Walkers and travelling hobby film-makers want steady aerial pictures of places they reach on foot. They need a folding camera quadcopter that travels in a day pack, opens by hand, and flies long enough on one battery to make the carrying worthwhile. The picture must stay level and calm while the aircraft leans in the wind. Most owners are beginners, so it must also notice obstacles around and above it. It will land hard, slide on gravel and be bumped in the bag.

The owner changes the battery in the field without tools, and reads pictures from a microSD card (15 × 11 × 1 mm) or over a USB cable. Both must be reachable without opening the aircraft.

| Need | Target or limit |
|---|---|
| Yearly volume | 20,000 |
| Factory cost | at most €150 |
| Flying mass with battery | at most 650 g |
| Hover on a full battery | 0.53 h (about 32 min) |
| Full lift | at least 1.8 times the weight |
| Folded size, propeller blades not counted | at most 200 × 120 × 150 mm |
| Camera | holds any aim from level to straight down while the aircraft leans 25° any way |
| Obstacle sensing | 15 m, all round at its own height and overhead |
| Hard landing | 20 N upward on one foot |
| Skid | 10 N inward on one foot |
| Knock in handling | 20 N forward on the highest part |
| Weather | dry, 0 to 40 °C |
| Shell around the battery cells | flame class UL 94 V-0 |

# The design

**Lift and energy first**

Hover time sets the size of everything, so I start there. My mass budget is battery 200 g, body with its boards 150 g, four arms at 26 g, four rotors at 11 g, camera mount 35 g and obstacle sensor 30 g, about 562 g in all. Each rotor then carries 0.562 × 9.81 / 4 = 1.38 N.

I choose 160 mm propellers. I estimate 8,000 rpm and 0.016 N m a rotor in hover, which is 13.4 W each and 54 W for four. With motor losses and electronics I take 66 W. Hovering for 0.53 h needs 35 Wh, and three 3.8 V, 3,100 mAh pouch cells give 35.3 Wh. With 130 mm propellers the 54 W would grow by about 160/130 to 66 W, and the same cells would last only 27 minutes.

Two larger cells in series would simplify the pack. But the peak of 21 A at 11.4 V would become 31.5 A at 7.6 V, too much for a 25 A blade connector. Three cells it is.

The motors are direct-drive outrunners of 1,500 rpm/V. Their 5 A peak gives 0.032 N m, about 11,500 rpm and 2.9 N. Each shaft is 3 mm and runs in two 683 bearings.

**Four arms beside one short body**

The rotors stand 280 mm apart on the diagonal. Front and rear axes are 160.3 mm apart, barely more than a propeller, so I also set the front rotors 36 mm higher.

The arms could fold end to end at one height. But each is about 111 mm long from its root to the end of its motor pod, so two in line need 222 mm, and the limit is 200 mm. I put the hinges on the side walls at y = -31 and 25. The folded arms then overlap in length and must lie on two levels: the front roots are 51.7 mm above the floor and the rear ones 23.5 mm. The price is an order of folding: rear arms first, because the long front legs swing through their place.

**Holding an arm open**

Each arm turns on a steel post. A face cam under a coil spring snaps it to either end, 124° apart in front and 126° behind. The spring gives 49 N at rest and 81 N on the crest. I estimate 0.11 to 0.15 N m to free the arm, well above the motor's reaction of 0.032 N m.

The spring also presses the arm's barrel up against a screw head 8 mm across, which keeps it flat up to 49 N × 4 mm = 0.2 N m. Hover asks for 1.38 N × 92 mm = 0.13 N m, less the arm's own weight. Full thrust asks for 0.27 N m, so then the arm tips through its 0.1 mm of bearing play, about 1 mm at the rotor. A spring about a third stronger would prevent that, at the price of more wear on the cam and more effort in folding. The softer spring stays only if flight tests show no harm from the tipping.

The hard landing is the real load: 20 N on a rear foot, 98 mm from the hinge, is 2.0 N m. On the 3.4 mm stem that is 2,000 / 3.86 mm³ = 520 MPa, which hardened 420 stainless takes (yield over 1,000 MPa). The arm is a channel 11 mm wide, open below, with 1.2 mm walls. It is weakest at the lamp's notch, where I get about 36 MPa. That suits PA6-GF30, which even moist bears about 100 MPa, enough for a doubling at the notch's corners. Carbon tubes would be lighter, but they need bonded end fittings, which add cost.

**Keeping the picture still**

Cropping the picture electronically can't aim the lens downward, so the camera hangs on yaw, roll and pitch axes. Geared servos would put their backlash into the picture. I use hollow-shaft brushless motors of 3 mN m driving directly, with Hall sensors that read the angle over a whole turn. If the whole 35 g stood 5 mm off the yaw axis in a 30° lean, it would need 0.9 mN m. Yaw and roll reach ±30°, and pitch goes from 30° up to 120° down. The leads to the moving parts pass through the hollow shafts.

Four silicone dampers carry the mount. Each waist has 5.3 mm² of section and 3.4 mm of length; at about 1.1 MPa that is 1.7 N/mm. Four under 35 g give 70 Hz, half the rotors' 133 Hz in hover.

**One sensor that looks everywhere**

Five fixed laser modules of 6 g would weigh as much as a moving head, cost five lasers and leave gaps between their beams. One 20 m module in a ball on the roof, panning a full turn and tilting from 25° below level over the top to level behind, covers the whole upper half. The 25° are for the lean: a ball that stopped at level would look 15 m × tan 25° = 7 m too high on the raised side, at the 15 m it has to reach. It uses the same small motor as the camera, so I buy one type, five per aircraft. The laser's middle lies 7.4 mm ahead of the tilt axis: 6 g × 7.4 mm is 0.44 mN m. The weakness is that it looks one way at a time and needs a second for a turn.

**Battery, boards and heat**

The battery slides in from the tail between rails and is freed by two side buttons. Its case, lid, frame, cap and latches are flame-retardant PC-ABS with main walls of 1 to 1.2 mm, and its power key is a V-0 silicone. The motor board lies on a deck above it. The flight board lies in the belly, where card slot and USB socket are to share one soft cover on a strap. The 2.5 W video processor sits on a finned extrusion standing in a window of the belly, open to the air that the rotors stir. Dry weather lets me leave this window and the air notches open.

Motor leads are single 1 mm wires that wrap round the hinge barrel, so folding only winds them a little. The front legs hold the antennas, and the left one also the compass, far from the battery leads.

**Making 20,000 a year**

At this volume, moulds pay for every shaped plastic piece: PC-ABS for painted shells, PA6-GF30 for arms, blades and camera mount, TPE for feet and the two soft covers. This asks for even walls near 1.2 mm, draft, and as few slides as possible. Hinge posts and cams are metal injection moulded, since their helical faces would be slow to mill. Motor bases and bells are turned from aluminium so that bearings and shaft run true.

Each upper rotor bearing is pressed on its shaft first. The rotor then goes into the base, and the lower bearing is pressed on with the shaft's top on an anvil, so no force passes through the balls. The finished arm goes onto the body's lower boss, the post comes up through it from below, and screws close both ends. Deck and boards follow, then belly, camera mount, and the roof with its head. The blades come last, on shoulder screws, and can be changed with a hex key and fresh thread locker.

**Check against the brief**

- Volume: met by the choice of processes.
- Cost: not costed; the €150 must be checked before release. Moulded arms, one laser and one type of small motor serve it.
- Mass: met as drawn, 562 g by budget; larger cells and arm catches must share the 88 g left.
- Hover: missed. On paper it is 35.3 / 66 = 0.535 h, but only by emptying the cells. There is no landing reserve in that figure. As 0.53 h already takes 35.0 of the 35.3 Wh, the pack needs larger cells, and the controller must land before they are empty. Their size has to be worked out within the 88 g left, since weight costs power and lift, and case and body must grow with them, as the case is full.
- Lift: met, 4 × 2.9 / 5.5 = 2.1 times the weight. If the larger cells bring it to 650 g, 11.6 / 6.4 = 1.8 is the bare limit, and the thrust must be measured.
- Folded size: met, about 180 × 106 × 131 mm, or 133 mm high with the head tilted. The blades must be turned by hand before folding, aren't held afterwards, and reach well beyond this box. They need a holder for the bag, which isn't in the model yet.
- Camera: met. A 25° lean needs 25° up, 115° down and 25° of roll, each 5° within reach. The dampers still pass about 0.4 of the 133 Hz shake, so the picture's calm is to be tested, with softer ones if need be.
- Obstacles: met in level hover by the module's 20 m rating, one direction at a time. To be tested while the aircraft leans: the ball tilts the 25° below level that the raised side asks for, but the beam then often passes through the propellers. The controller drops readings off the turning blades, since a head that looks over the propellers would break the 150 mm. Whether enough clear readings remain is to be tested, and the aircraft must turn a little to see what its motors and tail hide.
- Hard landing: to be tested. By calculation the arm's beam and the post hold, but if the hub alone passed 2.0 N m into its 4.7 mm deep plastic seat, the edge pressure would be about 85 MPa, too much for PC-ABS. The flange and its two screws must share it, and how much they take has to be worked out.
- Skid: to be tested inward, missed outward. The leg's root sees 10 N × 52 mm, up to about 40 N on one screw, and the arm is pushed against its open stop; but the foot is only pressed in and might work loose. A push the other way folds the arm instead; square to the arm, 0.11 N m / 92 mm = 1.2 N can be enough. With rotors turning, a front leg and a rear propeller can then meet and throw splinters. Each arm needs a catch that holds it open until a hand frees it, at some cost in parts. Where it fits beside barrel, stops and wires, and how a thumb reaches it, has to be worked out.
- Knock: missed as drawn. 20 N at the ball's middle, 29 mm above the pan motor's foot, puts 0.58 N m on that motor's miniature bearings, and at the ball's top up to 0.95 N m. Less than 6.5 mm apart, they would each bear at least 90 to 146 N; their size takes about 100 N at rest. The dome's rim must catch the yoke first; its gap of 0.5 mm is too wide for that, and the right one has to be worked out.
- Weather: dry use met; the processor at 40 °C is to be tested, above all on the ground with the rotors still, and so is the cells' capacity at 0 °C. In still air, 2.5 W on 35 cm² of fins (about 10 W/m²K) means some 70 K over the air, so the controller must throttle the processor there.
- Battery change: met; pressed in 1.7 mm, the buttons free their 1.5 mm hooks, and the pack slides out.
- Card and USB: to be tested. Both are reached from outside through one opening, but their sockets aren't drawn, so the fit of card and plug is still open until they are.
- Flame class: to be tested. The grade must hold V-0 at the 1 mm walls of case and lid, and at their seam, where two lips of about 0.5 mm overlap. Latches and power key fill windows in the cap, so they must be V-0 too, like the socket in the case. Acetal would slide better but is hardly to be had in that class, so the latches are of the cap's own PC-ABS; as they rub on the same plastic, their sliding and wear must be tested.

The model below doesn't have the larger cells, the arm catches, the closer dome rim, the blade holder and the sockets for card and USB yet. All must be in before it is released.

design.py (build123d, millimetres) builds the pieces and their assembly, and ends with product, the parts list, where each made piece names the folder of its shop programs. Its other words: bodies: what moves as one, the first standing still; joins: how the copies of a body hold; joints: a tree, each at 0 in the pose drawn; stops: copies that meet at the end of a range; followers: pushed along until they touch; springs: their two ends; cables: drawn only; order: each copy with the way it comes from, and how far; show: about six seconds of the product at work; yearly: how many are made in a year; spec: the ratings, loads, sizes and flows of such a product; drives: what moves each axis; tools: tool points with their payload; balances: it walks, flies, swims or balances. Part 1 of 4:

FILE: design.py
import functools
import math

from build123d import *


# The nose points to -y and the aircraft's left to +x. The shells share the aircraft's origin, under the middle of the rotors.

# Mouldings and screws
WALL, THIN, DRAFT, RIB_DRAFT, SEAT_DRAFT, PLAY = 1.2, 1.0, 1.0, 0.6, 0.55, 0.2
SMALL_PILOT, SMALL_CLEAR, SMALL_BOSS, SMALL_WELL = 1.1, 1.6, 3.0, 3.0  # for 1.4 mm tapping screws
PILOT, CLEAR, BOSS, WELL = 1.35, 1.9, 3.6, 3.6  # for 1.7 mm tapping screws and M1.6
FILLED_PILOT = 1.2  # for 1.4 mm tapping screws in glass-filled nylon
SEAT, GLUE_GAP = 1.2, 0.1  # plastic under a sunk screw head; play of a bonded pin
COVE, RIB_COVE, LIP_COVE = WALL / 2, 0.4, 0.3  # inside corners between walls, at the roots of ribs, and at lips
GATE_ROOM, SHUT_OFF = 0.6, 4  # room over a gate's scar; degrees of lean where a tool's halves shut on each other

# Body: half widths at PLAN_Z from tail to nose as (x, y), and the rim's height as (y, z)
PLAN_Z, LEAN = 52, math.tan(math.radians(1.5))
SIDE = [(21.4, 88), (24.8, 60), (26.6, 43), (28.6, 19), (29.6, 0), (30, -20), (30, -45), (29.8, -60), (29.2, -73)]
NOSE = [(28.2, -81), (26.2, -86.5), (22.5, -90.3), (16.5, -92.8), (9, -94.3), (0, -94.8)]
RIM = [(-100, 66.1), (-80, 66.8), (-60, 67.8), (-35, 68.8), (-14, 69), (0, 68.5), (19, 67.2), (43, 64.6), (60, 61.8), (88, 56.6)]
SEAM_Z, CHEEK_Z, FLOOR_Z, HOOD_Z, DECK_Z = 18.8, 17, 24.2, 53, 55.6
TAIL_Y, MOUTH_Y, BELLY_Y, BAY_Y, CHIN_Y, BROW_Y = 80.5, 60, -38, -45, -51, -70
SHELF_Y = MOUTH_Y + 1.6  # the tail's shelf begins so far back that the tool shuts at 4 degrees in the battery's mouth
BAY_X, CHEEK_Y, CHEEK_X, CHEEK_BLEND = 22.5, -56, 24.8, 2.5
BAY_NOTCH_Y, BAY_NOTCH_Z = (-50, -46.5), 48  # the notches in the bay's sides let air in over the battery
TAIL_VENT_X, TAIL_VENT_W = (-11, 0, 11), 9  # and these let it out, under the roof's lip
HATCH_AT, HATCH = (-1, 59), (12, 10)
PORT_AT, PORT = (-2.3, 20), (15.4, 6.4)
NAIL_W, NAIL_X = 7, -26.8  # the scoop under the port cover's edge
TETHER_AT, TETHER, TETHER_BAR, KEEPER_Z, PORT_TRAVEL = (6.7, -0.4), (1.4, 1.1), (4, 1.2), -4, 9  # on the cover: its strap, the bar at the strap's end, and the fork that stops it
NOSE_SCREWS, NOSE_SEAT_Z = [(k * 21.5, -83) for k in (1, -1)], 60
TAIL_SCREWS, TAIL_SEAT_Z = [(k * 13, 66) for k in (1, -1)], 58.4
BELLY_SCREWS, BELLY_SEAT_Z = [(k * 16, y) for y in (-39, 51) for k in (1, -1)], 17.2
DECK_SCREWS = [(k * x, y) for x, y in ((24.5, -11), (23.2, 50)) for k in (1, -1)]
HEADER_SCREWS, HEADER_Z = [(k * 10.5, -39.5) for k in (1, -1)], 33.3
RISER_X, RISER_Y = (22.6, 26.6), (-35, -20)  # cable slots in the floor
BRACE_T, BRACE_Y, CROSS_RIB_Y = 0.8, (16, 39.5), 47.5  # ribs that take the arms' moments off the side walls

# Top shell: rows of (y, crown z, crease x, crease z, edge x, edge z), and its outline as (x, y)
ROOF = [(-100, 66.9, 23, 66.3, 28, 65.9), (-90, 69.4, 24, 68, 30, 67.3), (-80, 71.6, 25, 69.4, 34, 67.8), (-65, 73.9, 26.3, 71.2, 37.5, 68.6),
        (-50, 75.3, 27.3, 72.3, 39.2, 69.3), (-35, 75.8, 28, 72.3, 37.8, 69.8), (-14, 75.3, 28.6, 71.4, 31.8, 70), (0, 74.4, 28.4, 70.8, 30.6, 69.6),
        (19, 72.6, 27.4, 69.5, 29.5, 68.3), (43, 69.3, 25.3, 66.9, 27.4, 65.7), (60, 66.3, 23.5, 64.1, 25.6, 62.9), (88, 60.5, 20.1, 58.9, 22.2, 57.7)]
ROOF_SIDE = [(22.7, 83), (25.6, 60), (27.4, 43), (29.5, 19), (30.5, 0), (31, -14)]
ROOF_WING = [(31, -14), (34.5, -23), (37.7, -35), (39.2, -50), (37.7, -65), (33.8, -78), (29, -86.3), (23.3, -91.4), (12, -95), (0, -96)]

# Belly cover
BELLY_Z, BELLY_KNEE_Z, BELLY_BEVEL, BELLY_END_Y = 13.2, 15.8, 5.5, 57
BULGE_Y, BULGE, BULGE_Z = -26, (45, 15), 10.4
SONAR_X, SONAR_D, FLOW_X, FLOW_SIZE = -9, 10, 9, 8

# Arms: hinge axis and underside of the root, rotor axis, the knee's distance along the arm, then heights from that underside
ARM = {"front": dict(hinge=(41.5, -31, 51.7), rotor=(119.5, -80), knee=19, foot=0, neck=7.6, rim=14.3, panel=(-50.7, -18.6), blades=47, fold=124),
       "rear": dict(hinge=(37.5, 25, 23.5), rotor=(110, 80), knee=21, foot=-4.5, neck=5.6, rim=6.7, panel=(11.5, 43.5), blades=-41, fold=126.4)}
ARM_W, ARM_H, ROOT_R, SHOULDER_R, SHOULDER_X, ARM_EDGE = 11, 10.7, 6.8, 14, 20, 0.7
POD_D, POD_DEPTH, POD_DRAFT, POD_FLARE, POD_BLEND, POD_STEP = 24.4, 4, 2, 9, 0.9, 8
OPEN_STOP, SHELL_END = 272, 100  # degrees about the hinge
COVER_SCREWS, COVER_START, COVER_T, LAMP_X, LAMP_L, LAMP_H = (16, 68), 8, 1.1, 46, 11, 2.2  # along the arm
LEG_SCREWS, LEG_PLATE, LEG_SPIGOT = [(1.5, k * 8.4) for k in (1, -1)], 1.6, 2.2  # the spigot centres the plate in the pod and stiffens the leg's root
LEG_REST, LEG_REST_R, LEG_REST_T = 142, 8.6, 1  # two ribs in the pod that the plate's inner edge bears on: degrees from the arm's line, inner radius, thickness
FOOT_H, LEG_BLEND = 6, 2.5
LEG = {"front": ((1.6, 12.3, 11.5), (-1.7, 5.4, 7.4)), "rear": ((0.6, 12.3, 11.2), (3.6, 10, 6.6))}  # inner face, outer face and width, at the pod and at the floor

# Hinge, in its own frame: x outward, y the way the arm folds, z = 0 under the arm's root
KNUCKLE = [(-13, 12.3), (6.4, 5.4), (6.4, -11.2), (-13, -18)]
KNUCKLE_LOW, KNUCKLE_HIGH, KNUCKLE_EDGE, HINGE_GAP = -8, 16.2, 1.5, 0.3
POST_D, HUB_D, TUBE_D, TUBE_TOP, HINGE_PLAY, ROOT_WALL = 3.4, 6.4, 9.4, 12.3, 0.1, 0.95  # the arm's barrel runs on the hub below and on the post above
FLANGE_Z, FLANGE_R, FLANGE_AXIS, FLANGE_SPREAD = -5, 6.2, 218, 40
CAM_Z, CAM_D, CAM_H, CAM_LUG, CAM_LUG_R = 2.6, 6.3, 1, (1.8, 3.6), (3.05, 3.7)  # the post's crest; the cam's disc; its lugs' width, height and radii
CAM_LOBE = [(2, 0), (20, 0.25), (58, 1.3)]  # degrees from a lobe's middle, and its drop there: an 18 degree roof, then a 32 degree ramp
CAM_AXIS, CAM_OPEN = FLANGE_AXIS + 90, 62  # the post's lobes lie square to the flange's axis; the open arm stands this far from mid travel
CAM_RISE = CAM_LOBE[2][1]
CAM_LIFT = 2 * (CAM_LOBE[1][1] + (CAM_RISE - CAM_LOBE[1][1]) * (CAM_OPEN / 2 - CAM_LOBE[1][0]) / (CAM_LOBE[2][0] - CAM_LOBE[1][0]))
CAM_TOP = CAM_Z + CAM_RISE - CAM_LIFT + CAM_H
SHIM_T, POST_HOLE, POST_THREAD, HINGE_HEAD = 0.3, 5.6, 4.8, (8, 0.8)
POST_TOP = TUBE_TOP + SHIM_T + 0.05
# Cam, post, barrel and shim are greased with PTFE grease. The spring gives 49 N at rest and 81 N on the crest: 0.11 to 0.15 N m free the arm,
# and it lies flat under the screw's head up to 0.2 N m, twice the moment in hover.
HINGE_SPRING = dict(wire=1, outer=5.9, active_coils=3, free_length=9, fitted_length=round(TUBE_TOP - WALL - CAM_TOP, 2))

# Rotor motor, z = 0 at the bell's lower edge
BELL_D, BELL_H, BELL_BORE, BELL_ROOF, BELL_BEVEL, BELL_GAP = 24, 9.1, 22.4, 6.1, (1.7, 2.2), 0.2
WINDOW_R, WINDOW_W, WINDOW_ARC, BLADE_R = 7.3, 4, 80, 7
BELL_NECK, SHAFT_D, SHAFT_PRESS, RELIEF_D, RELIEF_H = 4.2, 3, 0.02, 2.1, 0.5
BASE_Z, BASE_D, BASE_T, BASE_STEP, BASE_TUBE, BASE_BORE, BASE_TOP = -POD_DEPTH - BELL_GAP, 18, 2.8, 10, 8.96, 6.2, 5.4
BASE_SCREWS = [(7 * math.cos(math.radians(a)), 7 * math.sin(math.radians(a))) for a in (0, 120, 240)]  # M2 on a 14 mm circle
LEAD_X, LEAD_D, SLEEVE_L = -7, 3, 4
BEARING_D, BEARING_W, RACE_D, BEARING_SEAT = 7, 3, 4.3, 7.02  # size 683
STATOR_D, STATOR_Z, STATOR_H, TEETH, MAGNETS = 19, 0.5, 4, 9, 12
GROOVE_D, GROOVE_W, SHAFT_END = 2.3, 0.65, -6.2  # for a DIN 6799 clip

# Blade: rows of (x from the pivot, leading edge, trailing edge, pitch angle, thickness, height over the bell)
BLADE = [(2, 2, -2, 16, 2.4, 2.5), (6, 3.1, -3.1, 26, 2.1, 2.8), (14, 5.8, -6, 25, 1.8, 3.4), (24, 7.5, -8.6, 20, 1.4, 3.2), (36, 7.2, -9.2, 15.5, 1.3, 2.7),
         (50, 5.5, -7.9, 12.5, 1.15, 2.5), (62, 3.1, -6, 10.5, 1, 2.5), (70, 0.7, -4.6, 9.5, 0.9, 2.5), (73, -0.7, -4.1, 9, 0.85, 2.5)]
BLADE_HUB, BLADE_HUB_H, BLADE_EDGE, BLADE_SWING = 6.4, 4.6, 0.5, (143, 145)  # it swings back and forward until it meets its twin
PIVOT_D, PIVOT_H, PIVOT_HEAD, PIVOT_THREAD, PIVOT_NECK, PIVOT_KEY, PIVOT_SOCKET = 3.8, BLADE_HUB_H + PLAY, (5.6, 1.3), 3, 0.4, 1.5, 1.2

# Hollow-shaft motor of the gimbal and the head
MINI_D, MINI_H, MINI_BASE, MINI_BORE, MINI_SCREW_R, MINI_FLAT, MINI_WALL = 13.5, 6.5, 2.2, 3, 4, 6.25, 1.3
MINI_HOLES, LEAD_R = [(1, CLEAR), (-1, CLEAR), (0, MINI_BORE + 0.4)], 4.6  # two screws and the leads that pass through; where its own lead leaves
IDLER_HEAD, IDLER_NECK, IDLER_LEAD = (7.2, 2.2), (4.2, 1.6), 0.3  # the pin opposite a motor: its head is wider than its bearing, so the two go in together
IDLER_END, IDLER_HOLE = IDLER_NECK[1] + IDLER_HEAD[1], IDLER_HEAD[0] + GLUE_GAP
CAMERA_IDLER_X, BALL_IDLER_X = -12.6, -14.5  # the bearings' outer faces

# Gimbal
YAW_Y, PITCH_Y, LENS_Z = -65.5, -75, 34
BARREL_R, BARREL_X, FORK_X, FORK_OUT, BRIDGE_Y = 8.7, 13.6, 14, 18.8, 15  # BRIDGE_Y: behind the pitch axis
BEZEL_D, BEZEL_H, BEZEL_Y, YAW_WING, YAW_SKIRT = 18.6, 12.8, 11, 15.5, 3.9
BEZEL_RIM, CAMERA_LENS, PUPIL_D = 1.1, (12, 8), 4.8
MASK_GATE_X, WINDOW_GATE = 7.1, (9, -3)  # on the backs of lens mask and laser window, each over a pocket
CAMERA, CAMERA_SCREWS = (12.4, 8, 10), [(-10.4, k * 5.6) for k in (1, -1)]
PLATE_Z, DAMPERS = 59, [(k * 13, YAW_Y + j * 14) for k in (1, -1) for j in (1, -1)]
DAMPER_D, DAMPER_NECK, DAMPER_WAIST, DAMPER_BORE = 6.4, 4, 3.4, 2.2
STRAP_Y, STRAP_Z = PITCH_Y + BRIDGE_Y + MINI_H - YAW_Y, LENS_Z - PLATE_Z + MINI_H  # the roll motor's seat in the yaw arm
WING_DROP, STRAP_WAY_Z, FORK_WAY_Y = 2, -4, 10.8  # the yaw arm's wings pass under the dampers; the leads' windows in strap and fork
YAW_RANGE, ROLL_RANGE, PITCH_RANGE, OVERRUN = (-30, 30), (-30, 30), (-30, 120), 3  # the stops lie this many degrees beyond the controller's range
YAW_LUG_R, YAW_LUG_H, LUG_ARC = (7.2, 8.8), 4, 20
PITCH_LUG_R, PITCH_LUG_T = (4.8, 7.3), 1
GIMBAL_BOARD, GIMBAL_BOARD_Z, GIMBAL_BOARD_SCREWS = (34, 26), 64.5, [(k * 13.5, YAW_Y) for k in (1, -1)]

# Laser head
HEAD_Y, HEAD_Z, BALL_R, BALL_FLAT = -32, 112.3, 18.25, 15.7
SNOUT, SNOUT_Y, SNOUT_Z, SNOUT_DRAFT = (22, 15.2), 18.8, 2, 5
WINDOW_Y = 0.4 + THIN - SNOUT_Y
EYES = [(-3, 0, 10.4), (5.7, 1, 3.4)]  # receiver and emitter: x, z, diameter
LASER, LASER_X, BALL_SCREWS = (16.6, 20, 12), -0.3, [(k * 4.5, -11) for k in (1, -1)]
YOKE_X, YOKE_W, YOKE_DISC, YOKE_RING, YOKE_HUB, YOKE_Z, YOKE_HUB_Z = 16, 11.5, 14.6, 17.8, 20, -22.7, -17.6
YOKE_CAP_Z, CAP_GATE_X = -20.3, 13.2  # the caps' lower ends, under the yoke, where they are gated
YOKE_OUTSIDE = [(18.4, 9), (20, -1), (19.6, -6.5), (18, -13), (15.2, -18.8), (12.3, -21.7), (9, YOKE_Z)]
YOKE_INSIDE = [(YOKE_X - 0.1, -9), (15, -12.9), (12.6, -16.3), (9, YOKE_HUB_Z - 0.2)]
DOME = [(22.8, 72), (22.4, 77), (21, 81.5), (17.8, 86), (14, 88.4), (10.5, 89.1)]  # radius, z
SCOOP_X, SCOOP_LEAN, SCOOP_R, DOME_LATCH = 14.3, 12, 75, (7, 80)
LATCH_STEM, DOME_NICK = (3.4, 77.6), (5.1, 1.2, 76)  # the latch's stem: width and top; the nicks beside it: place, width and top
DOME_SCREWS, HEAD_BOARD, HEAD_BOARD_Z = [(0, HEAD_Y + k * 15) for k in (1, -1)], (21, 38), 77
HEAD_SLOT, ROOF_WINDOW = (0, 2, 3.6, 9.6), (18, 24.8)  # the leads and their plugs pass down through board and roof
PAN_RANGE, TILT_RANGE, PAN_FLOOR = (-180, 180), (-25, 180), HEAD_Z + YOKE_Z - MINI_H  # the tilt begins below level, for the aircraft's lean
STOP_RING, STOP_TOOTH_H = (16.2, 14.2, 4.6), 1.6  # the yoke's lug takes this ring along until the dome's lug stops it, which allows a full turn
RING_TOP = MINI_H - GATE_ROOM  # the ring is gated on its lug, which stays this far under the yoke
RING_TRAVEL = PAN_RANGE[1] + OVERRUN - (180 - LUG_ARC)

# Battery
PACK_Y, PACK_FRONT, PACK_Z, PACK, PACK_NOSE = MOUTH_Y + 0.4, -34, 40.4, (42, 29.6), 2
PACK_LOW, PACK_TOP, PACK_CORNER, PACK_SHOULDER = 16.3, DECK_Z - 0.3, 15, 3.3
RAIL_X, RAIL_H, PACK_LIP = PACK[0] / 2 + 0.05, 5, (0.5, 0.8)  # the body's guide rails; the step between case and lid
RAIL_RISE, RAIL_RAMP_Y = 5, (-6, 8)  # the rails are higher behind the rear hinges, from this ramp to the deck's posts
COLLAR_Y, FRAME_GATE_Z = PACK_Y - 2.5, 30.6  # the frame's collar in the case, and its gate
CELL, CELL_Y, CELL_Z = (38, 78, 8.3), 15, PACK_Z - PACK[1] / 2 + THIN  # 2.7 stay free over the stack, for a tenth of swelling
TAB, TAB_X, TAB_SLOT = (6, 4, 0.2), 12.5, (6.6, 0.8)
PAD, PAD_T, PAD_Y = (30, 6, 2), 3, (CELL_Y - 33, CELL_Y + 33)  # soft foam on the stack's two ends
THERMISTOR = (4, 12, 0.5)  # on the middle cell's side
BUTTON_Y, BUTTON, BUTTON_X = 68, (8.4, 18), 25.8
LATCH_X, LATCH_TRAVEL, LATCH_H, LATCH_STOP_Z, HOOK_Y, HOOK_W, HOOK, PILLAR_X = 21.3, 1.7, 20.8, 8, 57.6, 8, 1.5, 14.5
LATCH_SPRING = dict(wire=0.4, outer=4, active_coils=7, free_length=14.5, fitted_length=round(BUTTON_X - WALL - PILLAR_X, 2))
KEY_BOARD, KEY_BOARD_Y, KEY_BOARD_Z, KEY_BOARD_SCREWS = (34, 18), 73.8, 44, [(k * 14, 49.5) for k in (1, -1)]
KEY_Z, KEY_D, GAUGE_Z, GAUGE_X = 46, 7, 38.5, (-6, -2, 2, 6)
SOCKET, SOCKET_EAR, CONTACT_X, CONTACT = (15, 7, 7), 2, (-5, -3, -1, 1, 3, 5), (0.6, 5, 4)  # two ways each for plus, data and minus
PACK_BOARD, PACK_BOARD_Y = (38, 26.6), PACK_FRONT + SOCKET[1]  # on the cells' front ends, with the socket on its face
TABS = [(k * TAB_X, CELL_Z + (j + 0.5) * CELL[2] - PACK_Z + (TAB_SLOT[1] - TAB[2]) / 2 - 0.02) for j in range(3) for k in (-1, 1)]  # each tab lies on its slot's lower wall

# Boards
BOARD_T, THIN_BOARD_T = 1.0, 0.8
MOTOR_BOARD, MOTOR_BOARD_AT = (42, 40), (0, 36.5, 58.8)
MOTOR_BOARD_SCREWS = [(0, k * 17) for k in (1, -1)]
GNSS, GNSS_AT, GNSS_SCREWS = 25, (0, 2.5, 60), [(k * 10.5, j * 10.5) for k in (1, -1) for j in (1, -1)]
FLIGHT_BOARD, FLIGHT_Z = [(26.5, -19), (26.5, 8), (23, 46)], 21.6
USB_TONGUE = [(x, PORT_AT[0] + y) for x, y in ((26.5, -5.4), (27, -4.9), (27, 4.9), (26.5, 5.4))]  # brings the socket to 1.2 from the skin
SINK, SINK_Y, SINK_X, SINK_GAP, THERMAL_T, SOC = (40, 30, 7.2), 23, 17.5, 1.7, 0.7, (14, 1.2)
FINS, FIN_PITCH = 9, 3.25
FLIGHT_SCREWS = [(k * 21, -15.5) for k in (1, -1)]
LAMP_BOARD, LAMP_PADS = (11, 4.4), -4.2
COMPASS, COMPASS_Z = (9, 4, 1.2), 15  # low in the left front leg, 120 from the battery's leads
SOCKETS = {  # where the leads end, in each board's frame
    "motor": {"link": (0, 0), "plus": (4.8, -17), "minus": (9.6, -17), "front": (18.8, -12.5), "rear": (18.8, 2.5), "lamp": (18.6, 16.6)},
    "flight": {"motor": (-10.9, -15.5), "gimbal": (1, -15.5), "receiver": (8.9, -15.5), "battery": (15.8, -15.5), "compass": (-16, -3), "flow": (-6.7, -3), "head": (2.1, -3), "sonar": (11.1, -3),
               "camera": (-10.6, SINK_Y - 2.4), "antenna": (14, 43)},
    "gimbal": {"link": (-6, 9.6), "camera": (8, 10.4), "yaw": (-10.5, -10.4), "roll": (0, -10.4), "pitch": (10.5, -10.4)},
    "head": {"link": (0, 9.7), "pan": (-5.8, 2), "tilt": (5.8, 2), "laser": (5.8, -7.5)},
    "battery": {"key": (4.6, 2.8), "thermistor": (-17.6, 2.8)},
    "key": {"link": (0, 3.5)}}
PAD_PITCH, MOUTH, FINE_MOUTH = 5, 2.6, 1.6  # between a motor's pads; from a socket's middle to its mouth


def curve(table, t, column=1):
    """A smooth curve through the rows of a table, without overshoot."""
    rates = [(b[column] - a[column]) / (b[0] - a[0]) for a, b in zip(table, table[1:])]
    slopes = [rates[0], *(2 * p * q / (p + q) if p * q > 0 else 0 for p, q in zip(rates, rates[1:])), rates[-1]]
    k = min(sum(row[0] <= t for row in table[1:]), len(table) - 2)
    h = table[k + 1][0] - table[k][0]
    s = (t - table[k][0]) / h
    return (1 + 2 * s) * (1 - s) ** 2 * table[k][column] + s * (1 - s) ** 2 * h * slopes[k] + s * s * (3 - 2 * s) * table[k + 1][column] + s * s * (s - 1) * h * slopes[k + 1]


def tan(degrees):
    return math.tan(math.radians(degrees))


def polar(r, degrees):
    return r * math.cos(math.radians(degrees)), r * math.sin(math.radians(degrees))


def spot(axis, u, v, w):
    """The point (u, v) on the plane that crosses the axis at w."""
    return Vector({"x": (w, u, v), "y": (u, w, v), "z": (u, v, w)}[axis])


def outline(points, axis="z", at=0.0):
    """A closed outline through corners (u, v) or (u, v, radius)."""
    corners = []
    for before, here, after in zip([points[-1], *points], points, [*points[1:], points[0]]):
        a, p, b = (spot(axis, q[0], q[1], at) for q in (before, here, after))
        if len(here) < 3:
            corners.append([p])
            continue
        u, v = (a - p).normalized(), (b - p).normalized()
        half = math.acos(u.dot(v)) / 2
        run = here[2] / math.tan(half)
        corners.append([p + u * run, p + (u + v).normalized() * here[2] * (1 / math.sin(half) - 1), p + v * run])
    edges = []
    for this, following in zip(corners, [*corners[1:], corners[0]]):
        edges += [Edge.make_three_point_arc(*this)] if len(this) == 3 else []
        edges += [Edge.make_line(this[-1], following[0])] if (this[-1] - following[0]).length > 1e-6 else []
    return Wire(edges)


def oblong(u, v, width, height, radius=0):
    return [(u + i * width / 2, v + j * height / 2, *([radius] if radius else [])) for i, j in ((1, 1), (-1, 1), (-1, -1), (1, -1))]


def drawn(face, way, draft=0):
    """The face extruded along the vector, narrowing by the draft."""
    face = face if face.normal_at().dot(way) > 0 else -face
    return Solid.extrude_taper(face, way, draft) if draft else Solid.extrude(face, way)


def prism(points, axis, start, end, draft=0):
    return drawn(Face(outline(points, axis, start)), spot(axis, 0, 0, end - start), draft)


def block(x0, x1, y0, y1, z0, z1):
    return prism([(x0, y0), (x1, y0), (x1, y1), (x0, y1)], "z", z0, z1)


def rib(x0, x1, y0, y1, root, tip, axis="z", draft=RIB_DRAFT):
    """A drafted rib or notch, with these sizes at its tip."""
    more = abs(tip - root) * tan(draft)
    return prism(oblong((x0 + x1) / 2, (y0 + y1) / 2, abs(x1 - x0) + 2 * more, abs(y1 - y0) + 2 * more), axis, root, tip, draft)


def rod(u, v, start, end, d, axis="z", draft=0):
    """A pin or hole of diameter d at its end, which grows by the draft toward its start."""
    plane, length = Plane(spot(axis, u, v, start), z_dir=spot(axis, 0, 0, end - start)), abs(end - start)
    return Solid.make_cone(d / 2 + length * tan(draft), d / 2, length, plane) if draft else Solid.make_cylinder(d / 2, length, plane)


def boss(u, v, root, tip, d, axis="z"):
    return rod(u, v, root, tip, d, axis, RIB_DRAFT)


def well(u, v, mouth, top, d, clear, axis="z"):
    """The counterbore and clearance hole for a sunk screw whose boss ends at top."""
    way = math.copysign(1, top - mouth)
    return [boss(u, v, mouth, top - way * SEAT, d, axis), rod(u, v, mouth, top + way, clear, axis)]


def turned(profile):
    """A solid of revolution about z through (radius, z) corners."""
    return Solid.revolve(Face(outline(profile, "y")), 360, Axis.Z)


def sector(r0, r1, a0, a1, z0, z1):
    inner, outer = ([Vector(*polar(r, a), z0) for a in (a0, (a0 + a1) / 2, a1)] for r in (r0, r1))
    edges = [Edge.make_three_point_arc(*inner), Edge.make_line(inner[2], outer[2]), Edge.make_three_point_arc(*outer[::-1]), Edge.make_line(outer[0], inner[0])]
    return drawn(Face(Wire(edges)), Vector(0, 0, z1 - z0))


def both(shape):
    """The shape and its twin on the other side."""
    return [shape, shape.mirror(Plane.YZ)]


def cut(*shapes):
    add(list(shapes), mode=Mode.SUBTRACT)


def keep(shape):
    add(shape, mode=Mode.INTERSECT)


def inside_corners(part, longer=0.0):
    """The sharp edges that lie in a hollow between two faces."""
    sides, corners = {}, []
    for face in part.faces():
        for edge in face.edges():
            sides.setdefault(edge, []).append(face)
    for edge, faces in sides.items():
        if len(faces) == 2 and edge.length > longer:
            a, b = (face.normal_at(edge @ 0.5) for face in faces)
            corners += [edge] if a.cross(b).dot(edge % 0.5) < -0.4 else []
    return corners


# ---------------------------------------------------------------- outer forms

def half_width(y, z):
    return curve([(b, a) for a, b in SIDE[::-1]], y) + (z - PLAN_Z) * LEAN


def smooth(points):
    """A spline through the points, with equal steps for equal chords."""
    steps = [0.0]
    for a, b in zip(points, points[1:]):
        steps.append(steps[-1] + (b - a).length)
    return Edge.make_spline(points, parameters=steps)


def inset_points(points, inset):
    """Points that run clockwise, moved inward."""
    moved = []
    for k, p in enumerate(points):
        ways = [(b - a) / (b - a).length ** 2 for a, b in zip(points[max(k - 1, 0):k + 1], points[max(k - 1, 0) + 1:k + 2])]
        way = sum(ways, Vector()).normalized()
        moved.append(p + Vector(way.Y, -way.X) * inset)
    return moved


@functools.cache
def hull(inset=0.0):
    """The body's leaning sides and nose, from below the belly to above the roof."""
    half = SIDE + NOSE
    wires = []
    for z in (8, 80):
        points = inset_points([Vector(x, y, z) for x, y in half + [(-x, y) for x, y in half[-2::-1]]], inset - (z - PLAN_Z) * LEAN)
        wires.append(Wire([Edge.make_spline(points, parameters=hull_steps()), Edge.make_line(points[-1], points[0])]))
    return Solid.make_loft(wires, ruled=True)


def hull_steps():
    half = SIDE + NOSE
    chords = [math.dist(a, b) for a, b in zip(half, half[1:])]
    chords += chords[::-1]
    return [sum(chords[:k]) for k in range(len(chords) + 1)]


@functools.cache
def above_rim(lift=0.0):
    line = [Vector(-90, y, z + lift) for y, z in RIM]
    corners = [line[-1], Vector(-90, 140, line[-1].Z), Vector(-90, 140, 130), Vector(-90, -140, 130), Vector(-90, -140, line[0].Z), line[0]]
    return drawn(Face(Wire([smooth(line), *(Edge.make_line(a, b) for a, b in zip(corners, corners[1:]))])), Vector(180, 0, 0))


def chin(inset=0.0):
    """What the slanted cheeks leave free under the hood."""
    slope = (BROW_Y - CHIN_Y) / (HOOD_Z - CHEEK_Z)
    edge = lambda z: (CHIN_Y + slope * (z - CHEEK_Z) + inset * math.hypot(1, slope), z)
    top = HOOD_Z + inset
    facet = [(CHEEK_X - 2 - inset, BROW_Y - 5), (2 * half_width(CHEEK_Y, HOOD_Z) - CHEEK_X - inset, 2 * CHEEK_Y - BROW_Y), (45, 2 * CHEEK_Y - BROW_Y), (45, BROW_Y - 5)]
    wedge = Solid.extrude(Face(outline(facet, "z", top)), Vector(-LEAN * top, 0, -top))
    wedge = wedge.fillet(CHEEK_BLEND + inset, [wedge.edges().group_by(Axis.Z)[-1].sort_by(Axis.X)[0]])
    return [prism([(-110, 0), edge(0), edge(top), (-110, top)], "x", -45, 45), *both(wedge)]


def bay(wall=0.0):
    """The gimbal's bay, open to the front and below."""
    more = CHEEK_Z * tan(DRAFT) + wall
    return prism([(-BAY_X - more, -110), (BAY_X + more, -110), (BAY_X + more, BAY_Y + more), (-BAY_X - more, BAY_Y + more)], "z", 0, HOOD_Z + wall, DRAFT)


@functools.cache
def body_room(inset):
    """The inside of the body, out to this depth under its skin."""
    floor, shelf, cheek = FLOOR_Z + inset, DECK_Z + inset, CHEEK_Z + inset
    step = BAY_Y + WALL - inset
    side_view = [(-110, cheek), (step - 0.2, cheek), (step, floor), (SHELF_Y, floor), (SHELF_Y, shelf), (TAIL_Y - inset, shelf), (TAIL_Y - inset + 0.5, 79), (-110, 79)]
    return (hull(inset) & prism(side_view, "x", -45, 45)).cut(*chin(inset))


@functools.cache
def roof(drop=0.0):
    """All under the top shell's crown, creases and wings."""
    wires = []
    for k in range(25):
        y = ROOF[0][0] + (ROOF[-1][0] - ROOF[0][0]) * k / 24
        crown, cx, cz, ex, ez = (curve(ROOF, y, column) for column in range(1, 6))
        ex, ez = ex + 1.5, ez - 1.5 * (cz - ez) / (ex - cx)
        left = [Vector(x, y, z - drop) for x, z in ((cx, cz), (ex, ez), (ex, 50))]
        corners = left + [Vector(-p.X, p.Y, p.Z) for p in left[::-1]]
        wires.append(Wire([Edge.make_three_point_arc(corners[-1], (0, y, crown - drop), corners[0]), *(Edge.make_line(a, b) for a, b in zip(corners, corners[1:]))]))
    return Solid.make_loft(wires)


def roof_plan():
    side = [Vector(x, y, 52) for x, y in ROOF_SIDE]
    wing = [Vector(x, y, 52) for x, y in ROOF_WING + [(-x, y) for x, y in ROOF_WING[-2::-1]]]
    other = [Vector(-p.X, p.Y, p.Z) for p in side[::-1]]
    tail = Edge.make_three_point_arc(other[-1], (0, side[0].Y + 0.6, 52), side[0])
    return drawn(Face(Wire([smooth(side), smooth(wing), smooth(other), tail])), Vector(0, 0, 30))


@functools.cache
def belly(inset=0.0):
    """The belly cover's tray, out to this depth under its skin."""
    wires = []
    for z, bevel in ((BELLY_Z + inset, BELLY_BEVEL - inset * 0.75), (BELLY_KNEE_Z + inset * 0.65, 0), (SEAM_Z + 2 * bool(inset), 0)):
        ends = BAY_Y + inset + bevel / 3 + (SEAM_Z - z) * LEAN, BELLY_END_Y - inset - bevel - (SEAM_Z - z) * LEAN
        ys = [ends[0] + (ends[1] - ends[0]) * k / 6 for k in range(7)]
        left, right = ([Vector(k * (half_width(y, z) - inset - bevel), y, z) for y in ys] for k in (1, -1))
        steps = list(range(7))
        wires.append(Wire([Edge.make_spline(left, parameters=steps), Edge.make_line(left[-1], right[-1]), Edge.make_spline(right[::-1], parameters=steps), Edge.make_line(right[0], left[0])]))
    corner = rib(BAY_X - PLAY - inset, 40, -60, BELLY_Y + PLAY + inset, 0, SEAM_Z + 3)
    bulge = prism(oblong(0, BULGE_Y, BULGE[0] + 3 - 2 * inset, BULGE[1] + 3 - 2 * inset, 8 - inset), "z", BELLY_Z + 1.4, BULGE_Z + inset, 20)
    return Solid.make_loft(wires, ruled=True).cut(*both(corner)).fuse(bulge)


def on_wall(y, z):
    """A place on the body's right wall: x forward, y up, z outward."""
    normal = Vector(-1, (half_width(y - 1, z) - half_width(y + 1, z)) / 2, -LEAN)
    return Plane((-half_width(y, z), y, z), x_dir=Vector(0, 0, 1).cross(normal), z_dir=normal).location


def arm_length(end):
    return math.dist(ARM[end]["hinge"][:2], ARM[end]["rotor"])


def arm_spread(end):
    """The open arm's angle in its hinge's frame."""
    (hx, hy, _), (rx, ry) = ARM[end]["hinge"], ARM[end]["rotor"]
    return -abs(math.degrees(math.atan2(ry - hy, rx - hx)))


def at_hinge(end, shape):
    """A shape drawn in the hinge's frame, at the left hinge."""
    return Pos(ARM[end]["hinge"]) * (shape if end == "front" else shape.mirror(Plane.XZ))


def knuckle_plan(inset, z, radius=4.5):
    corners = []
    for (x, y), way in zip(KNUCKLE, (-1, -1, 1, 1)):
        corners.append((x - inset, y + way * inset * 0.7, radius - inset * 0.5) if x > 0 else (x, y + way * inset * 1.06))
    return outline(corners, "z", z)


def creases(knuckle, low, high):
    """A knuckle's level edges between two heights, outside the body."""
    return [e for e in knuckle.edges() if low < e.center().Z < high and e.bounding_box().size.Z < 1 and e.center().X > KNUCKLE[0][0] + 1]


def upper_knuckle(inset=0.0):
    """The hood over an arm's root; its top falls a little outward."""
    top = knuckle_plan(3.4 + inset * 0.45, KNUCKLE_HIGH - inset).rotate(Axis((0, 0, KNUCKLE_HIGH), (0, 1, 0)), DRAFT)
    hood = Solid.make_loft([knuckle_plan(inset, ARM_H + HINGE_GAP - 3 * bool(inset)), knuckle_plan(inset, ARM_H + 2.4 - inset * 0.4), top], ruled=True)
    return hood.fillet(RIB_COVE if inset else KNUCKLE_EDGE, creases(hood, ARM_H + 1.5, KNUCKLE_HIGH + 1))


def lower_knuckle():
    seat = Solid.make_loft([knuckle_plan(2, KNUCKLE_LOW), knuckle_plan(0.15, KNUCKLE_LOW + 2.6), knuckle_plan(0, -HINGE_GAP)], ruled=True)
    return seat.fillet(KNUCKLE_EDGE, creases(seat, KNUCKLE_LOW + 1, -1))


def arm_underside(end, x):
    """The height of the arm's lower edge."""
    knee, pod = ARM[end]["knee"] + 2, arm_length(end) - POD_D / 2 - 1
    return ARM[end]["foot"] * min(max((x - knee) / (pod - knee), 0), 1)


def below_arm(end, lift=0.0):
    xs = -60, ARM[end]["knee"] + 2, arm_length(end) - POD_D / 2 - 1, 160
    xs = xs if ARM[end]["foot"] else (xs[0], xs[-1])
    return prism([*((x, arm_underside(end, x) + lift) for x in xs), (160, -60), (-60, -60)], "y", -60, 60)


def above_arm(end, drop=0.0):
    a, length = ARM[end], arm_length(end)
    fall = (a["neck"] - ARM_H) / (length - POD_D / 2 - a["knee"])
    return prism([(-20, ARM_H - drop), (a["knee"], ARM_H - drop), (length, ARM_H + fall * (length - a["knee"]) - drop), (length, 30), (-20, 30)], "y", -30, 30)


def pod(end, inset=0.0):
    a = ARM[end]
    return rod(arm_length(end), 0, a["foot"] - bool(inset), a["rim"], POD_D - 2 * inset, draft=POD_DRAFT)


@functools.cache
def arm_form(end):
    """The arm's outside: root, shoulder, beam and motor pod."""
    a, length, half = ARM[end], arm_length(end), ARM_W / 2
    stop, low = OPEN_STOP - arm_spread(end), a["foot"] - 0.5
    grow = -low * tan(DRAFT)
    flare = length - math.sqrt((POD_D / 2 + POD_FLARE - 0.4) ** 2 - (half + POD_FLARE) ** 2)
    with BuildPart() as arm:
        with BuildSketch(Plane.XY.offset(low)):
            Circle(ROOT_R + grow)
            Polygon((0, -half - grow), (length, -half - grow), (length, half + grow), (0, half + grow), align=None)
            Polygon((0, 0), polar(SHOULDER_R, stop), (SHOULDER_X, -half - grow), align=None)
        extrude(amount=ARM_H + 1 - low, taper=DRAFT)
        for k in (1, -1):
            reach = Vector(length - flare, -k * (half + POD_FLARE)).normalized() * (POD_FLARE + 1.5)
            web = prism([(flare + 1.5, k * (half - 1)), (flare + 1.5, k * (half + 1)), (flare + reach.X, k * (half + POD_FLARE) + reach.Y), (length - 6, k * (half - 1))], "z", low, ARM_H + 1)
            add(web - rod(flare, k * (half + POD_FLARE + grow - 0.05), ARM_H + 2, low - 1, 2 * POD_FLARE, draft=DRAFT))
        cut(above_arm(end))
        fillet([e for face in arm.faces() if face.normal_at().Z > 0.9 for e in face.edges() if abs(e.center().Y) > 1 and ROOT_R < e.center().X < length - POD_D / 2 + 1], ARM_EDGE)
        add(pod(end))
        fillet(arm.edges().filter_by(GeomType.ELLIPSE).sort_by_distance((length - POD_D / 2, 0, a["neck"]))[0], POD_BLEND)
        cut(below_arm(end))
    return arm.part


def leg_section(end, z, inset=0.0, flare=0.0):
    """The leg's outline at a height above the floor, about the rotor's axis."""
    top = ARM[end]["hinge"][2] + ARM[end]["foot"]
    inner, outer, width = (low + (high - low) * z / top for high, low in zip(*LEG[end]))
    y, small, large = width / 2 - inset, max(1.8 - inset, 0.6), width * 0.42 - inset
    return outline([(inner + inset - flare, y, small), (inner + inset - flare, -y, small), (outer - inset, -y, large), (outer - inset, y, large)], "z", z)


def leg_form(end, z0, z1, inset=0.0):
    return Solid.make_loft([leg_section(end, z, inset) for z in (z0, z1)], ruled=True)


def blade_section(x):
    """Leading edge, middle and trailing edge of the camber line, and the thickness."""
    lead, trail, pitch, thick, z = (curve(BLADE, x, column) for column in range(1, 6))
    middle, rise = (lead + trail) / 2, (lead - trail) / 2 * tan(pitch)
    return Vector(x, lead, z + rise), Vector(x, middle, z + 0.035 * (lead - trail)), Vector(x, trail, z - rise), thick


BLADE_STATIONS = [BLADE[0][0] + (BLADE[-1][0] - BLADE[0][0]) * k / 15 for k in range(16)]


def dome_form(inset=0.0):
    """The head's base: a dome with a scoop on each side."""
    line = [Vector(p.X, 0, p.Y) for p in inset_points([Vector(r, z) for r, z in DOME[::-1]], inset)]
    corners = [line[-1], Vector(0, 0, line[-1].Z), Vector(0, 0, line[0].Z), line[0]]
    dome = Solid.revolve(Face(Wire([smooth(line), *(Edge.make_line(a, b) for a, b in zip(corners, corners[1:]))])), 360, Axis.Z)
    scoop = Pos(SCOOP_X, 0, 75) * Rot(0, -SCOOP_LEAN, 0) * rod(SCOOP_R, 0, -30, 30, 2 * (SCOOP_R + inset))
    return Pos(0, HEAD_Y) * dome.rotate(Axis.Z, 90).cut(*both(scoop))


def yoke_band(line, inset, top):
    """What lies inside one of the yoke's curves, on both sides of the axis."""
    points = [Vector(p.X, 0, p.Y) for p in inset_points([Vector(p) for p in line], inset)]
    other = [Vector(-p.X, 0, p.Z) for p in points[::-1]]
    corners = [other[-1], Vector(other[-1].X, 0, top), Vector(points[0].X, 0, top), points[0]]
    face = Face(Wire([smooth(points), Edge.make_line(points[-1], other[0]), smooth(other), *(Edge.make_line(a, b) for a, b in zip(corners, corners[1:]))]))
    return drawn(Pos(0, -15) * face, Vector(0, 30, 0))


def keyhole(disc, width, low, start, end, draft=0):
    """A disc on a strap, drawn along x."""
    z = -math.sqrt(disc ** 2 - width ** 2) / 2
    a, b, c, d = (Vector(start, y, h) for y, h in ((width / 2, z), (-width / 2, z), (-width / 2, low), (width / 2, low)))
    face = Face(Wire([Edge.make_three_point_arc(a, (start, 0, disc / 2), b), Edge.make_line(b, c), Edge.make_line(c, d), Edge.make_line(d, a)]))
    return drawn(face, Vector(end - start, 0, 0), draft)


def pack_cap_form(inset=0.0):
    """The battery's tail, which continues the body's sides."""
    front, back = PACK_Y - 2 * bool(inset), TAIL_Y + 2
    side_view = [(front, PACK_TOP - inset), (TAIL_Y - 0.2 - inset, PACK_TOP - 0.3 - inset, 1.5 - inset * 0.7), (TAIL_Y - 1.6 - inset, PACK_LOW + 0.3 + inset, PACK_CORNER - inset), (front, PACK_LOW + inset)]
    edge = lambda y, z: half_width(PACK_Y, z) - inset + (y - PACK_Y) * (half_width(TAIL_Y, z) - half_width(PACK_Y, z)) / (TAIL_Y - PACK_Y)
    plans = [outline([(edge(front, z), front), (edge(back, z), back), (-edge(back, z), back), (-edge(front, z), front)], "z", z) for z in (10, 60)]
    return prism(side_view, "x", -30, 30) & Solid.make_loft(plans, ruled=True)


def pack_cap_room(inset):
    """The cap's hollow, with its corners rounded."""
    room = pack_cap_form(inset).solid()
    return room.fillet(COVE, [e for e in room.edges() if abs(e.center().X) > 15 and e.center().Y > PACK_Y])


def pack_section(inset, y, radius):
    """Across the battery, which is widest at the seam of case and lid."""
    x, z = PACK[0] / 2 - inset, PACK[1] / 2 - inset
    half = [(x - z * tan(DRAFT), PACK_Z - z, radius), (x, PACK_Z), (x - z * tan(DRAFT), PACK_Z + z, radius)]
    return outline(half + [(-p[0], *p[1:]) for p in half[::-1]], "y", y)


def pack_case_form(inset=0.0):
    """The battery's body, with a lead-in all round its nose."""
    front, back, nose, radius = PACK_FRONT + inset, PACK_Y + 2 * bool(inset), PACK_NOSE - 0.6 * inset, 2.4 - inset
    form = Solid.make_loft([pack_section(inset + nose, front, radius), pack_section(inset, front + nose, radius), pack_section(inset, back, radius)], ruled=True)
    lean = PACK[1] * tan(SEAT_DRAFT)
    return form & prism([(front + 0.01, PACK_Z), (front + lean, PACK_Z + PACK[1]), (back - lean, PACK_Z + PACK[1]), (back - 0.01, PACK_Z), (back - lean, PACK_Z - PACK[1]), (front + lean, PACK_Z - PACK[1])], "x", -30, 30)


def shoulder(y, z, radius, x):
    """The corner that a radius takes off the battery cap's sides, from x outward."""
    return both(block(x, 30, y - 1, y + radius, z - radius, z + 1) - rod(y + radius, z - radius, 0, 31, 2 * radius, "x"))


# ---------------------------------------------------------------- body

def flange_holes():
    return [polar(FLANGE_R, FLANGE_AXIS + k * FLANGE_SPREAD) for k in (1, -1)]


def wire_slot(end):
    """Where an arm's wires enter the body, under the hinge cap."""
    return at_hinge(end, prism(oblong(-10.8, -1.5, 7.6, 9), "z", ARM_H + 2, 1.4, DRAFT))


def before_shell_end(angle):
    """All on the shell's side of its end face, which leans so that the tool can shut there."""
    return Rot(0, 0, angle) * prism([(-9, -10), (-10 * tan(SHUT_OFF), -10), (20 * tan(SHUT_OFF), 20), (-9, 20)], "x", 0, 12)

def hinge_seat(end):
    """The lower knuckle, with the seat of the hinge post and the arm's two stops."""
    fold_stop = arm_spread(end) + ARM[end]["fold"] + SHELL_END
    top, tip = ARM_H + HINGE_GAP - 0.1, polar(SHOULDER_R, OPEN_STOP)
    with BuildPart() as seat:
        add(lower_knuckle())
        hollow = Solid.make_loft([knuckle_plan(2.7, KNUCKLE_LOW - 1), knuckle_plan(2.9, -HINGE_GAP - WALL)], ruled=True)
        cut(hollow.fillet(COVE, creases(hollow, -2, 0)))
        add([boss(0, 0, -1, FLANGE_Z, HUB_D + 2.2), *(boss(x, y, -1, FLANGE_Z, BOSS) for x, y in flange_holes())])
        add([Rot(0, 0, FLANGE_AXIS + k * FLANGE_SPREAD) * rib(3, FLANGE_R, -1.5, 1.5, -1, FLANGE_Z) for k in (1, -1)])
        cut(rod(0, 0, -10, 0, HUB_D + PLAY * 0.75, draft=0.7), *(rod(x, y, -10, 1, PILOT) for x, y in flange_holes()))
        inner = polar(ROOT_R + 0.5, OPEN_STOP)
        web = [(KNUCKLE[3][0], KNUCKLE[3][1] + 0.4), (tip[0], tip[1] + 0.9), inner, (inner[0] - 1.7, inner[1]), (tip[0] - 1.8, tip[1] + 2), (KNUCKLE[3][0], KNUCKLE[3][1] + 2.2)]
        add(prism(web, "z", -HINGE_GAP, top, RIB_DRAFT))
        (hx, hy, hz), way = ARM[end]["hinge"], 1 if end == "front" else -1
        wall = [(half_width(hy + way * y, hz + top) - hx + 0.25, y) for y in (-16.4, 10.6)]
        add(prism([*wall, (-13.5, wall[1][1]), (-13.5, wall[0][1])], "z", -1, top, RIB_DRAFT))
        fillet([e for e in inside_corners(seat.part, 20) if abs(e.center().Z + HINGE_GAP) < 0.01], RIB_COVE)
        add(sector(TUBE_D / 2 + 1.3, ROOT_R + 0.9, fold_stop - 2, fold_stop + 45, -1, 1.8) - before_shell_end(fold_stop))
    return at_hinge(end, seat.part).cut(hull(WALL / 2), hull(-PLAY) & block(0, 40, -60, 60, 9, SEAM_Z))


def cap_ribs(end):
    """Ribs that hold a hinge cap's lips; they stand back from the battery's rails."""
    level, ribs = ARM[end]["hinge"][2] + ARM_H + HINGE_GAP, []
    for y in (ARM[end]["panel"][0] - 0.8, ARM[end]["panel"][1] + 0.8):
        wall = half_width(y, level) - WALL
        inner = wall - 2.6 if y < PACK_FRONT else RAIL_X + 0.7
        ribs.append(rib(inner, 33, y - 0.5, y + 0.5, CHEEK_Z, level + 3) - block(wall - THIN - 0.15, 40, y - 2, y + 2, level, 80))
    return ribs


def cap_notch(end):
    y0, y1 = ARM[end]["panel"]
    return rib(22.5 if end == "rear" else 26, 34, y0, y1, 80, ARM[end]["hinge"][2] + ARM_H + HINGE_GAP)


def hatch_window():
    at = on_wall(*HATCH_AT)
    return at * prism(oblong(0, 0, *HATCH, 1.2), "z", -WALL / 2, 60).fuse(prism(oblong(0, 0, HATCH[0] - 2, HATCH[1] - 2, 0.8), "z", -WALL - 0.3, 0))


def port_notch():
    return block(-35, -22, PORT_AT[0] - PORT[0] / 2, PORT_AT[0] + PORT[0] / 2, PORT_AT[1] - PORT[1] / 2, PORT_AT[1] + PORT[1] / 2)


def nail_scoop():
    return rib(-35, NAIL_X, PORT_AT[0] - NAIL_W / 2, PORT_AT[0] + NAIL_W / 2, BULGE_Z, PORT_AT[1] - PORT[1] / 2)


def bay_notches():
    return both(rib(BAY_X - 2, BAY_X + 2, *BAY_NOTCH_Y, HOOD_Z + 3, BAY_NOTCH_Z, draft=SHUT_OFF))


def bay_brace():
    """The bay's back wall, carried out to the side wall behind a front hinge"""
    top, foot = HOOD_Z + WALL, BAY_Y + WALL
    back = foot - (top - CHEEK_Z) * tan(DRAFT)
    return prism([(foot, CHEEK_Z), (back, top), (back - BRACE_T, top), (back - BRACE_T - (top - CHEEK_Z) * tan(RIB_DRAFT), CHEEK_Z)], "x", BAY_X, 33)


def rail_brace(y):
    """Ties the side wall behind a rear hinge to the battery's rail"""
    return rib(RAIL_X + THIN / 2, 33, y - BRACE_T / 2, y + BRACE_T / 2, FLOOR_Z + WALL - 0.5, ARM["rear"]["hinge"][2] + ARM_H + HINGE_GAP)


def tail_vents():
    return [block(x - TAIL_VENT_W / 2, x + TAIL_VENT_W / 2, TAIL_Y - 2, TAIL_Y + 2, DECK_Z + WALL, 62) for x in TAIL_VENT_X]


def sink_screws():
    return [(k * SINK_X, SINK_Y) for k in (1, -1)]


def make_body():
    floor, ceiling, shelf = FLOOR_Z + WALL, HOOD_Z + WALL, DECK_Z + WALL
    with BuildPart() as body:
        add(hull())
        keep(prism([(-110, CHEEK_Z), (BELLY_Y, CHEEK_Z), (BELLY_Y, SEAM_Z), (MOUTH_Y - 0.6, SEAM_Z), (MOUTH_Y, DECK_Z), (TAIL_Y, DECK_Z), (TAIL_Y + 0.4, 79), (-110, 79)], "x", -45, 45))
        cut(*chin())
        cut(body_room(WALL))
        # the gimbal bay's walls; round corners at the floor, the tail's shelf, the hood and the cheeks
        add(bay(WALL) & body_room(WALL / 2))
        corners = lambda longer, where: [e for e in inside_corners(body.part, longer) if where(*e.center())]
        fillet(corners(7, lambda x, y, z: min(abs(z - floor), abs(z - shelf)) < 0.01 or y < CHIN_Y and abs(z - HOOD_Z) > 0.01), COVE)
        add([(corner & hull()) - hull(THIN) for corner in shoulder(MOUTH_Y, DECK_Z, PACK_SHOULDER + 0.3, RAIL_X)])
        # battery rails and posts, then the ribs on the walls, all with round roots
        rail = [(RAIL_X, PACK_FRONT + 1), (RAIL_X + THIN, PACK_FRONT + 1), (RAIL_X + THIN, HOOK_Y + 0.8), (RAIL_X + 0.6, HOOK_Y + 0.8), (RAIL_X, HOOK_Y - 4)]
        low, high, post = floor + RAIL_H, floor + RAIL_H + RAIL_RISE, DECK_SCREWS[2][1]
        crest = [(PACK_FRONT, low), (RAIL_RAMP_Y[0], low), (RAIL_RAMP_Y[1], high), (post, high), (post + RAIL_RISE * tan(DRAFT), low), (MOUTH_Y, low)]
        add(both(prism(rail, "z", floor - 0.5, high + 1, RIB_DRAFT) & prism([*crest, (MOUTH_Y, 0), (PACK_FRONT, 0)], "x", 0, 30)))
        add([boss(x, y, floor - 0.5, HEADER_Z, BOSS) for x, y in HEADER_SCREWS])
        add([boss(x, y, ceiling - 0.5, NOSE_SEAT_Z, WELL + 2 * THIN) for x, y in NOSE_SCREWS])
        add([boss(x, y, shelf - 0.5, TAIL_SEAT_Z, WELL + 2 * THIN) for x, y in TAIL_SCREWS])
        fillet(corners(4, lambda x, y, z: min(abs(z - level) for level in (floor, ceiling, shelf)) < 0.01), RIB_COVE)
        inside = [r for end in ARM for one in cap_ribs(end) for r in both(one)]
        inside += both(rib(LATCH_X + 0.4, 30, HOOK_Y + 0.3, MOUTH_Y - 1, floor - 0.5, PACK_Z + HOOK_W))
        inside += [boss(x, y, floor - 0.5, DECK_Z, SMALL_BOSS) for x, y in DECK_SCREWS]
        inside += both(rib(DECK_SCREWS[0][0], 32, DECK_SCREWS[0][1] - 0.5, DECK_SCREWS[0][1] + 0.5, floor - 0.5, DECK_Z - 3))
        inside += both(rib(DECK_SCREWS[2][0], 30, DECK_SCREWS[2][1] - 1.3, DECK_SCREWS[2][1] + 1.3, floor - 0.5, DECK_Z))
        inside += both(bay_brace())
        for feature in inside:
            add(feature & body_room(WALL / 2))
        fillet(corners(8, lambda x, y, z: abs(x) > BAY_X and z > floor + 1 and (CHIN_Y < y < DECK_SCREWS[2][1] - 3 or HOOK_Y < y < HOOK_Y + 0.5)), RIB_COVE)
        for at in BRACE_Y:
            for brace in both(rail_brace(at)):
                add(brace & body_room(WALL / 2))
                fillet(corners(8, lambda x, y, z: z > floor + 1 and abs(y - at) < BRACE_T), RIB_COVE)
        room = bay()
        cut(room.fillet(COVE, [e for e in room.edges() if e.center().Z > 1 and e.center().Y > -100]), *bay_notches(), *tail_vents())
        # the room under the floor for the flight board
        skirt = [Vector(half_width(y, SEAM_Z) - WALL, y) for y in (BAY_Y + WALL, -20, 0, 19, 43, BELLY_END_Y - WALL)]
        room = prism([(p.X, p.Y) for p in skirt] + [(-p.X, p.Y) for p in skirt[::-1]], "z", CHEEK_Z - 1, FLOOR_Z, RIB_DRAFT)
        cut(room.fillet(COVE, room.edges().group_by(Axis.Z)[-1]))
        cut(block(-BAY_X, BAY_X, BAY_Y - 1, BELLY_Y, 10, SEAM_Z), port_notch(), *both(block(13, 21, BAY_Y - 1, BAY_Y + 2, 10, SEAM_Z + 2)))
        add([boss(x, y, FLOOR_Z + 0.5, BELLY_SEAT_Z, BOSS) for x, y in BELLY_SCREWS])
        add([boss(x, y, FLOOR_Z + 0.5, FLIGHT_Z, BOSS) for x, y in FLIGHT_SCREWS + sink_screws()])
        add(rib(-30, 30, CROSS_RIB_Y - BRACE_T / 2, CROSS_RIB_Y + BRACE_T / 2, FLOOR_Z + 0.5, SEAM_Z) & hull(WALL / 2))
        fillet(corners(8, lambda x, y, z: abs(z - FLOOR_Z) < 0.01), RIB_COVE)
        cut(above_rim())
        for end in ARM:
            cut(*both(cap_notch(end)), *both(wire_slot(end)))
            add(both(hinge_seat(end) - wire_slot(end)))
        cut(hatch_window())
        # screw holes and cable ways
        cut(rod(0, YAW_Y, HOOD_Z - 1, ceiling + 1, MINI_D + 6), *(rod(x, y, HOOD_Z - 1, ceiling + 1, DAMPER_NECK) for x, y in DAMPERS))
        cut(*both(prism(oblong(sum(RISER_X) / 2, sum(RISER_Y) / 2, RISER_X[1] - RISER_X[0], RISER_Y[1] - RISER_Y[0], 1.5), "z", FLOOR_Z - 1, floor + 1)))
        cut(*(h for x, y in NOSE_SCREWS for h in well(x, y, HOOD_Z - 1, NOSE_SEAT_Z, WELL, CLEAR)))
        cut(*(h for x, y in TAIL_SCREWS for h in well(x, y, DECK_Z - 1, TAIL_SEAT_Z, WELL, CLEAR)))
        cut(*(rod(x, y, DECK_Z, DECK_Z - 4.5, SMALL_PILOT) for x, y in DECK_SCREWS), *(rod(x, y, HEADER_Z, HEADER_Z - 5, PILOT) for x, y in HEADER_SCREWS))
        cut(*(rod(x, y, BELLY_SEAT_Z, BELLY_SEAT_Z + 5.5, PILOT) for x, y in BELLY_SCREWS))
        cut(*(rod(x, y, FLIGHT_Z, floor + 0.1, SMALL_PILOT) for x, y in FLIGHT_SCREWS + sink_screws()))
    return body.part


def make_top_shell():
    with BuildPart() as shell:
        add(roof())
        keep(roof_plan())
        keep(above_rim())
        cut(roof(WALL) & hull(WALL) & block(-45, 45, -110, ROOF_SIDE[0][1] - 1.4, 52, 80))
        cut(*both(roof(WALL) & prism([(32, -32, 0.8), (35.6, -41, 9), (35.6, -59, 9), (32, -68, 0.8)], "z", 60, 78)))  # hollows under the wings
        # screw bosses, and tabs that locate the rim and back the hinge caps
        under = [boss(x, y, 76, NOSE_SEAT_Z, BOSS) for x, y in NOSE_SCREWS] + [boss(x, y, 70, TAIL_SEAT_Z, BOSS) for x, y in TAIL_SCREWS]
        for y in (-62, -12, 16, 39):
            tip = curve(RIM, y) - 2
            wall = half_width(y, tip) - WALL - 0.25
            under += both(rib(wall - 2.5, wall, y - 0.5, y + 0.5, 76, tip))
        for feature in under:
            add(feature & roof(WALL / 2))
        cut(*(rod(x, y, NOSE_SEAT_Z, NOSE_SEAT_Z + 5.5, PILOT) for x, y in NOSE_SCREWS), *(rod(x, y, TAIL_SEAT_Z, TAIL_SEAT_Z + 4.4, PILOT) for x, y in TAIL_SCREWS))
        # seats for the head, and the tabs that stand in its dome's notches
        add([boss(x, y, 73.6, HEAD_BOARD_Z, BOSS + 0.6) for x, y in DOME_SCREWS])
        tab = lambda proud, top: [(SCOOP_X - 2.45, 73), (SCOOP_X + 0.3 + proud, 73), (SCOOP_X + 0.3 + proud - (top - 73) * tan(SCOOP_LEAN), top), (SCOOP_X - 2.38, top)]
        edge = DOME_LATCH[0] / 2 - PLAY
        latch = prism(tab(-0.2, DOME_LATCH[1] - PLAY), "y", -edge, edge).fuse(*(prism(tab(0.15, LATCH_STEM[1]), "y", k * LATCH_STEM[0] / 2, k * edge) for k in (1, -1)))
        add([one - roof(WALL / 2) for one in both(Pos(0, HEAD_Y) * latch)])
        cut(*(rod(x, y, 70, 80, CLEAR) for x, y in DOME_SCREWS), prism(oblong(0, HEAD_Y, *ROOF_WINDOW, 3), "z", 70, 80))
    return shell.part
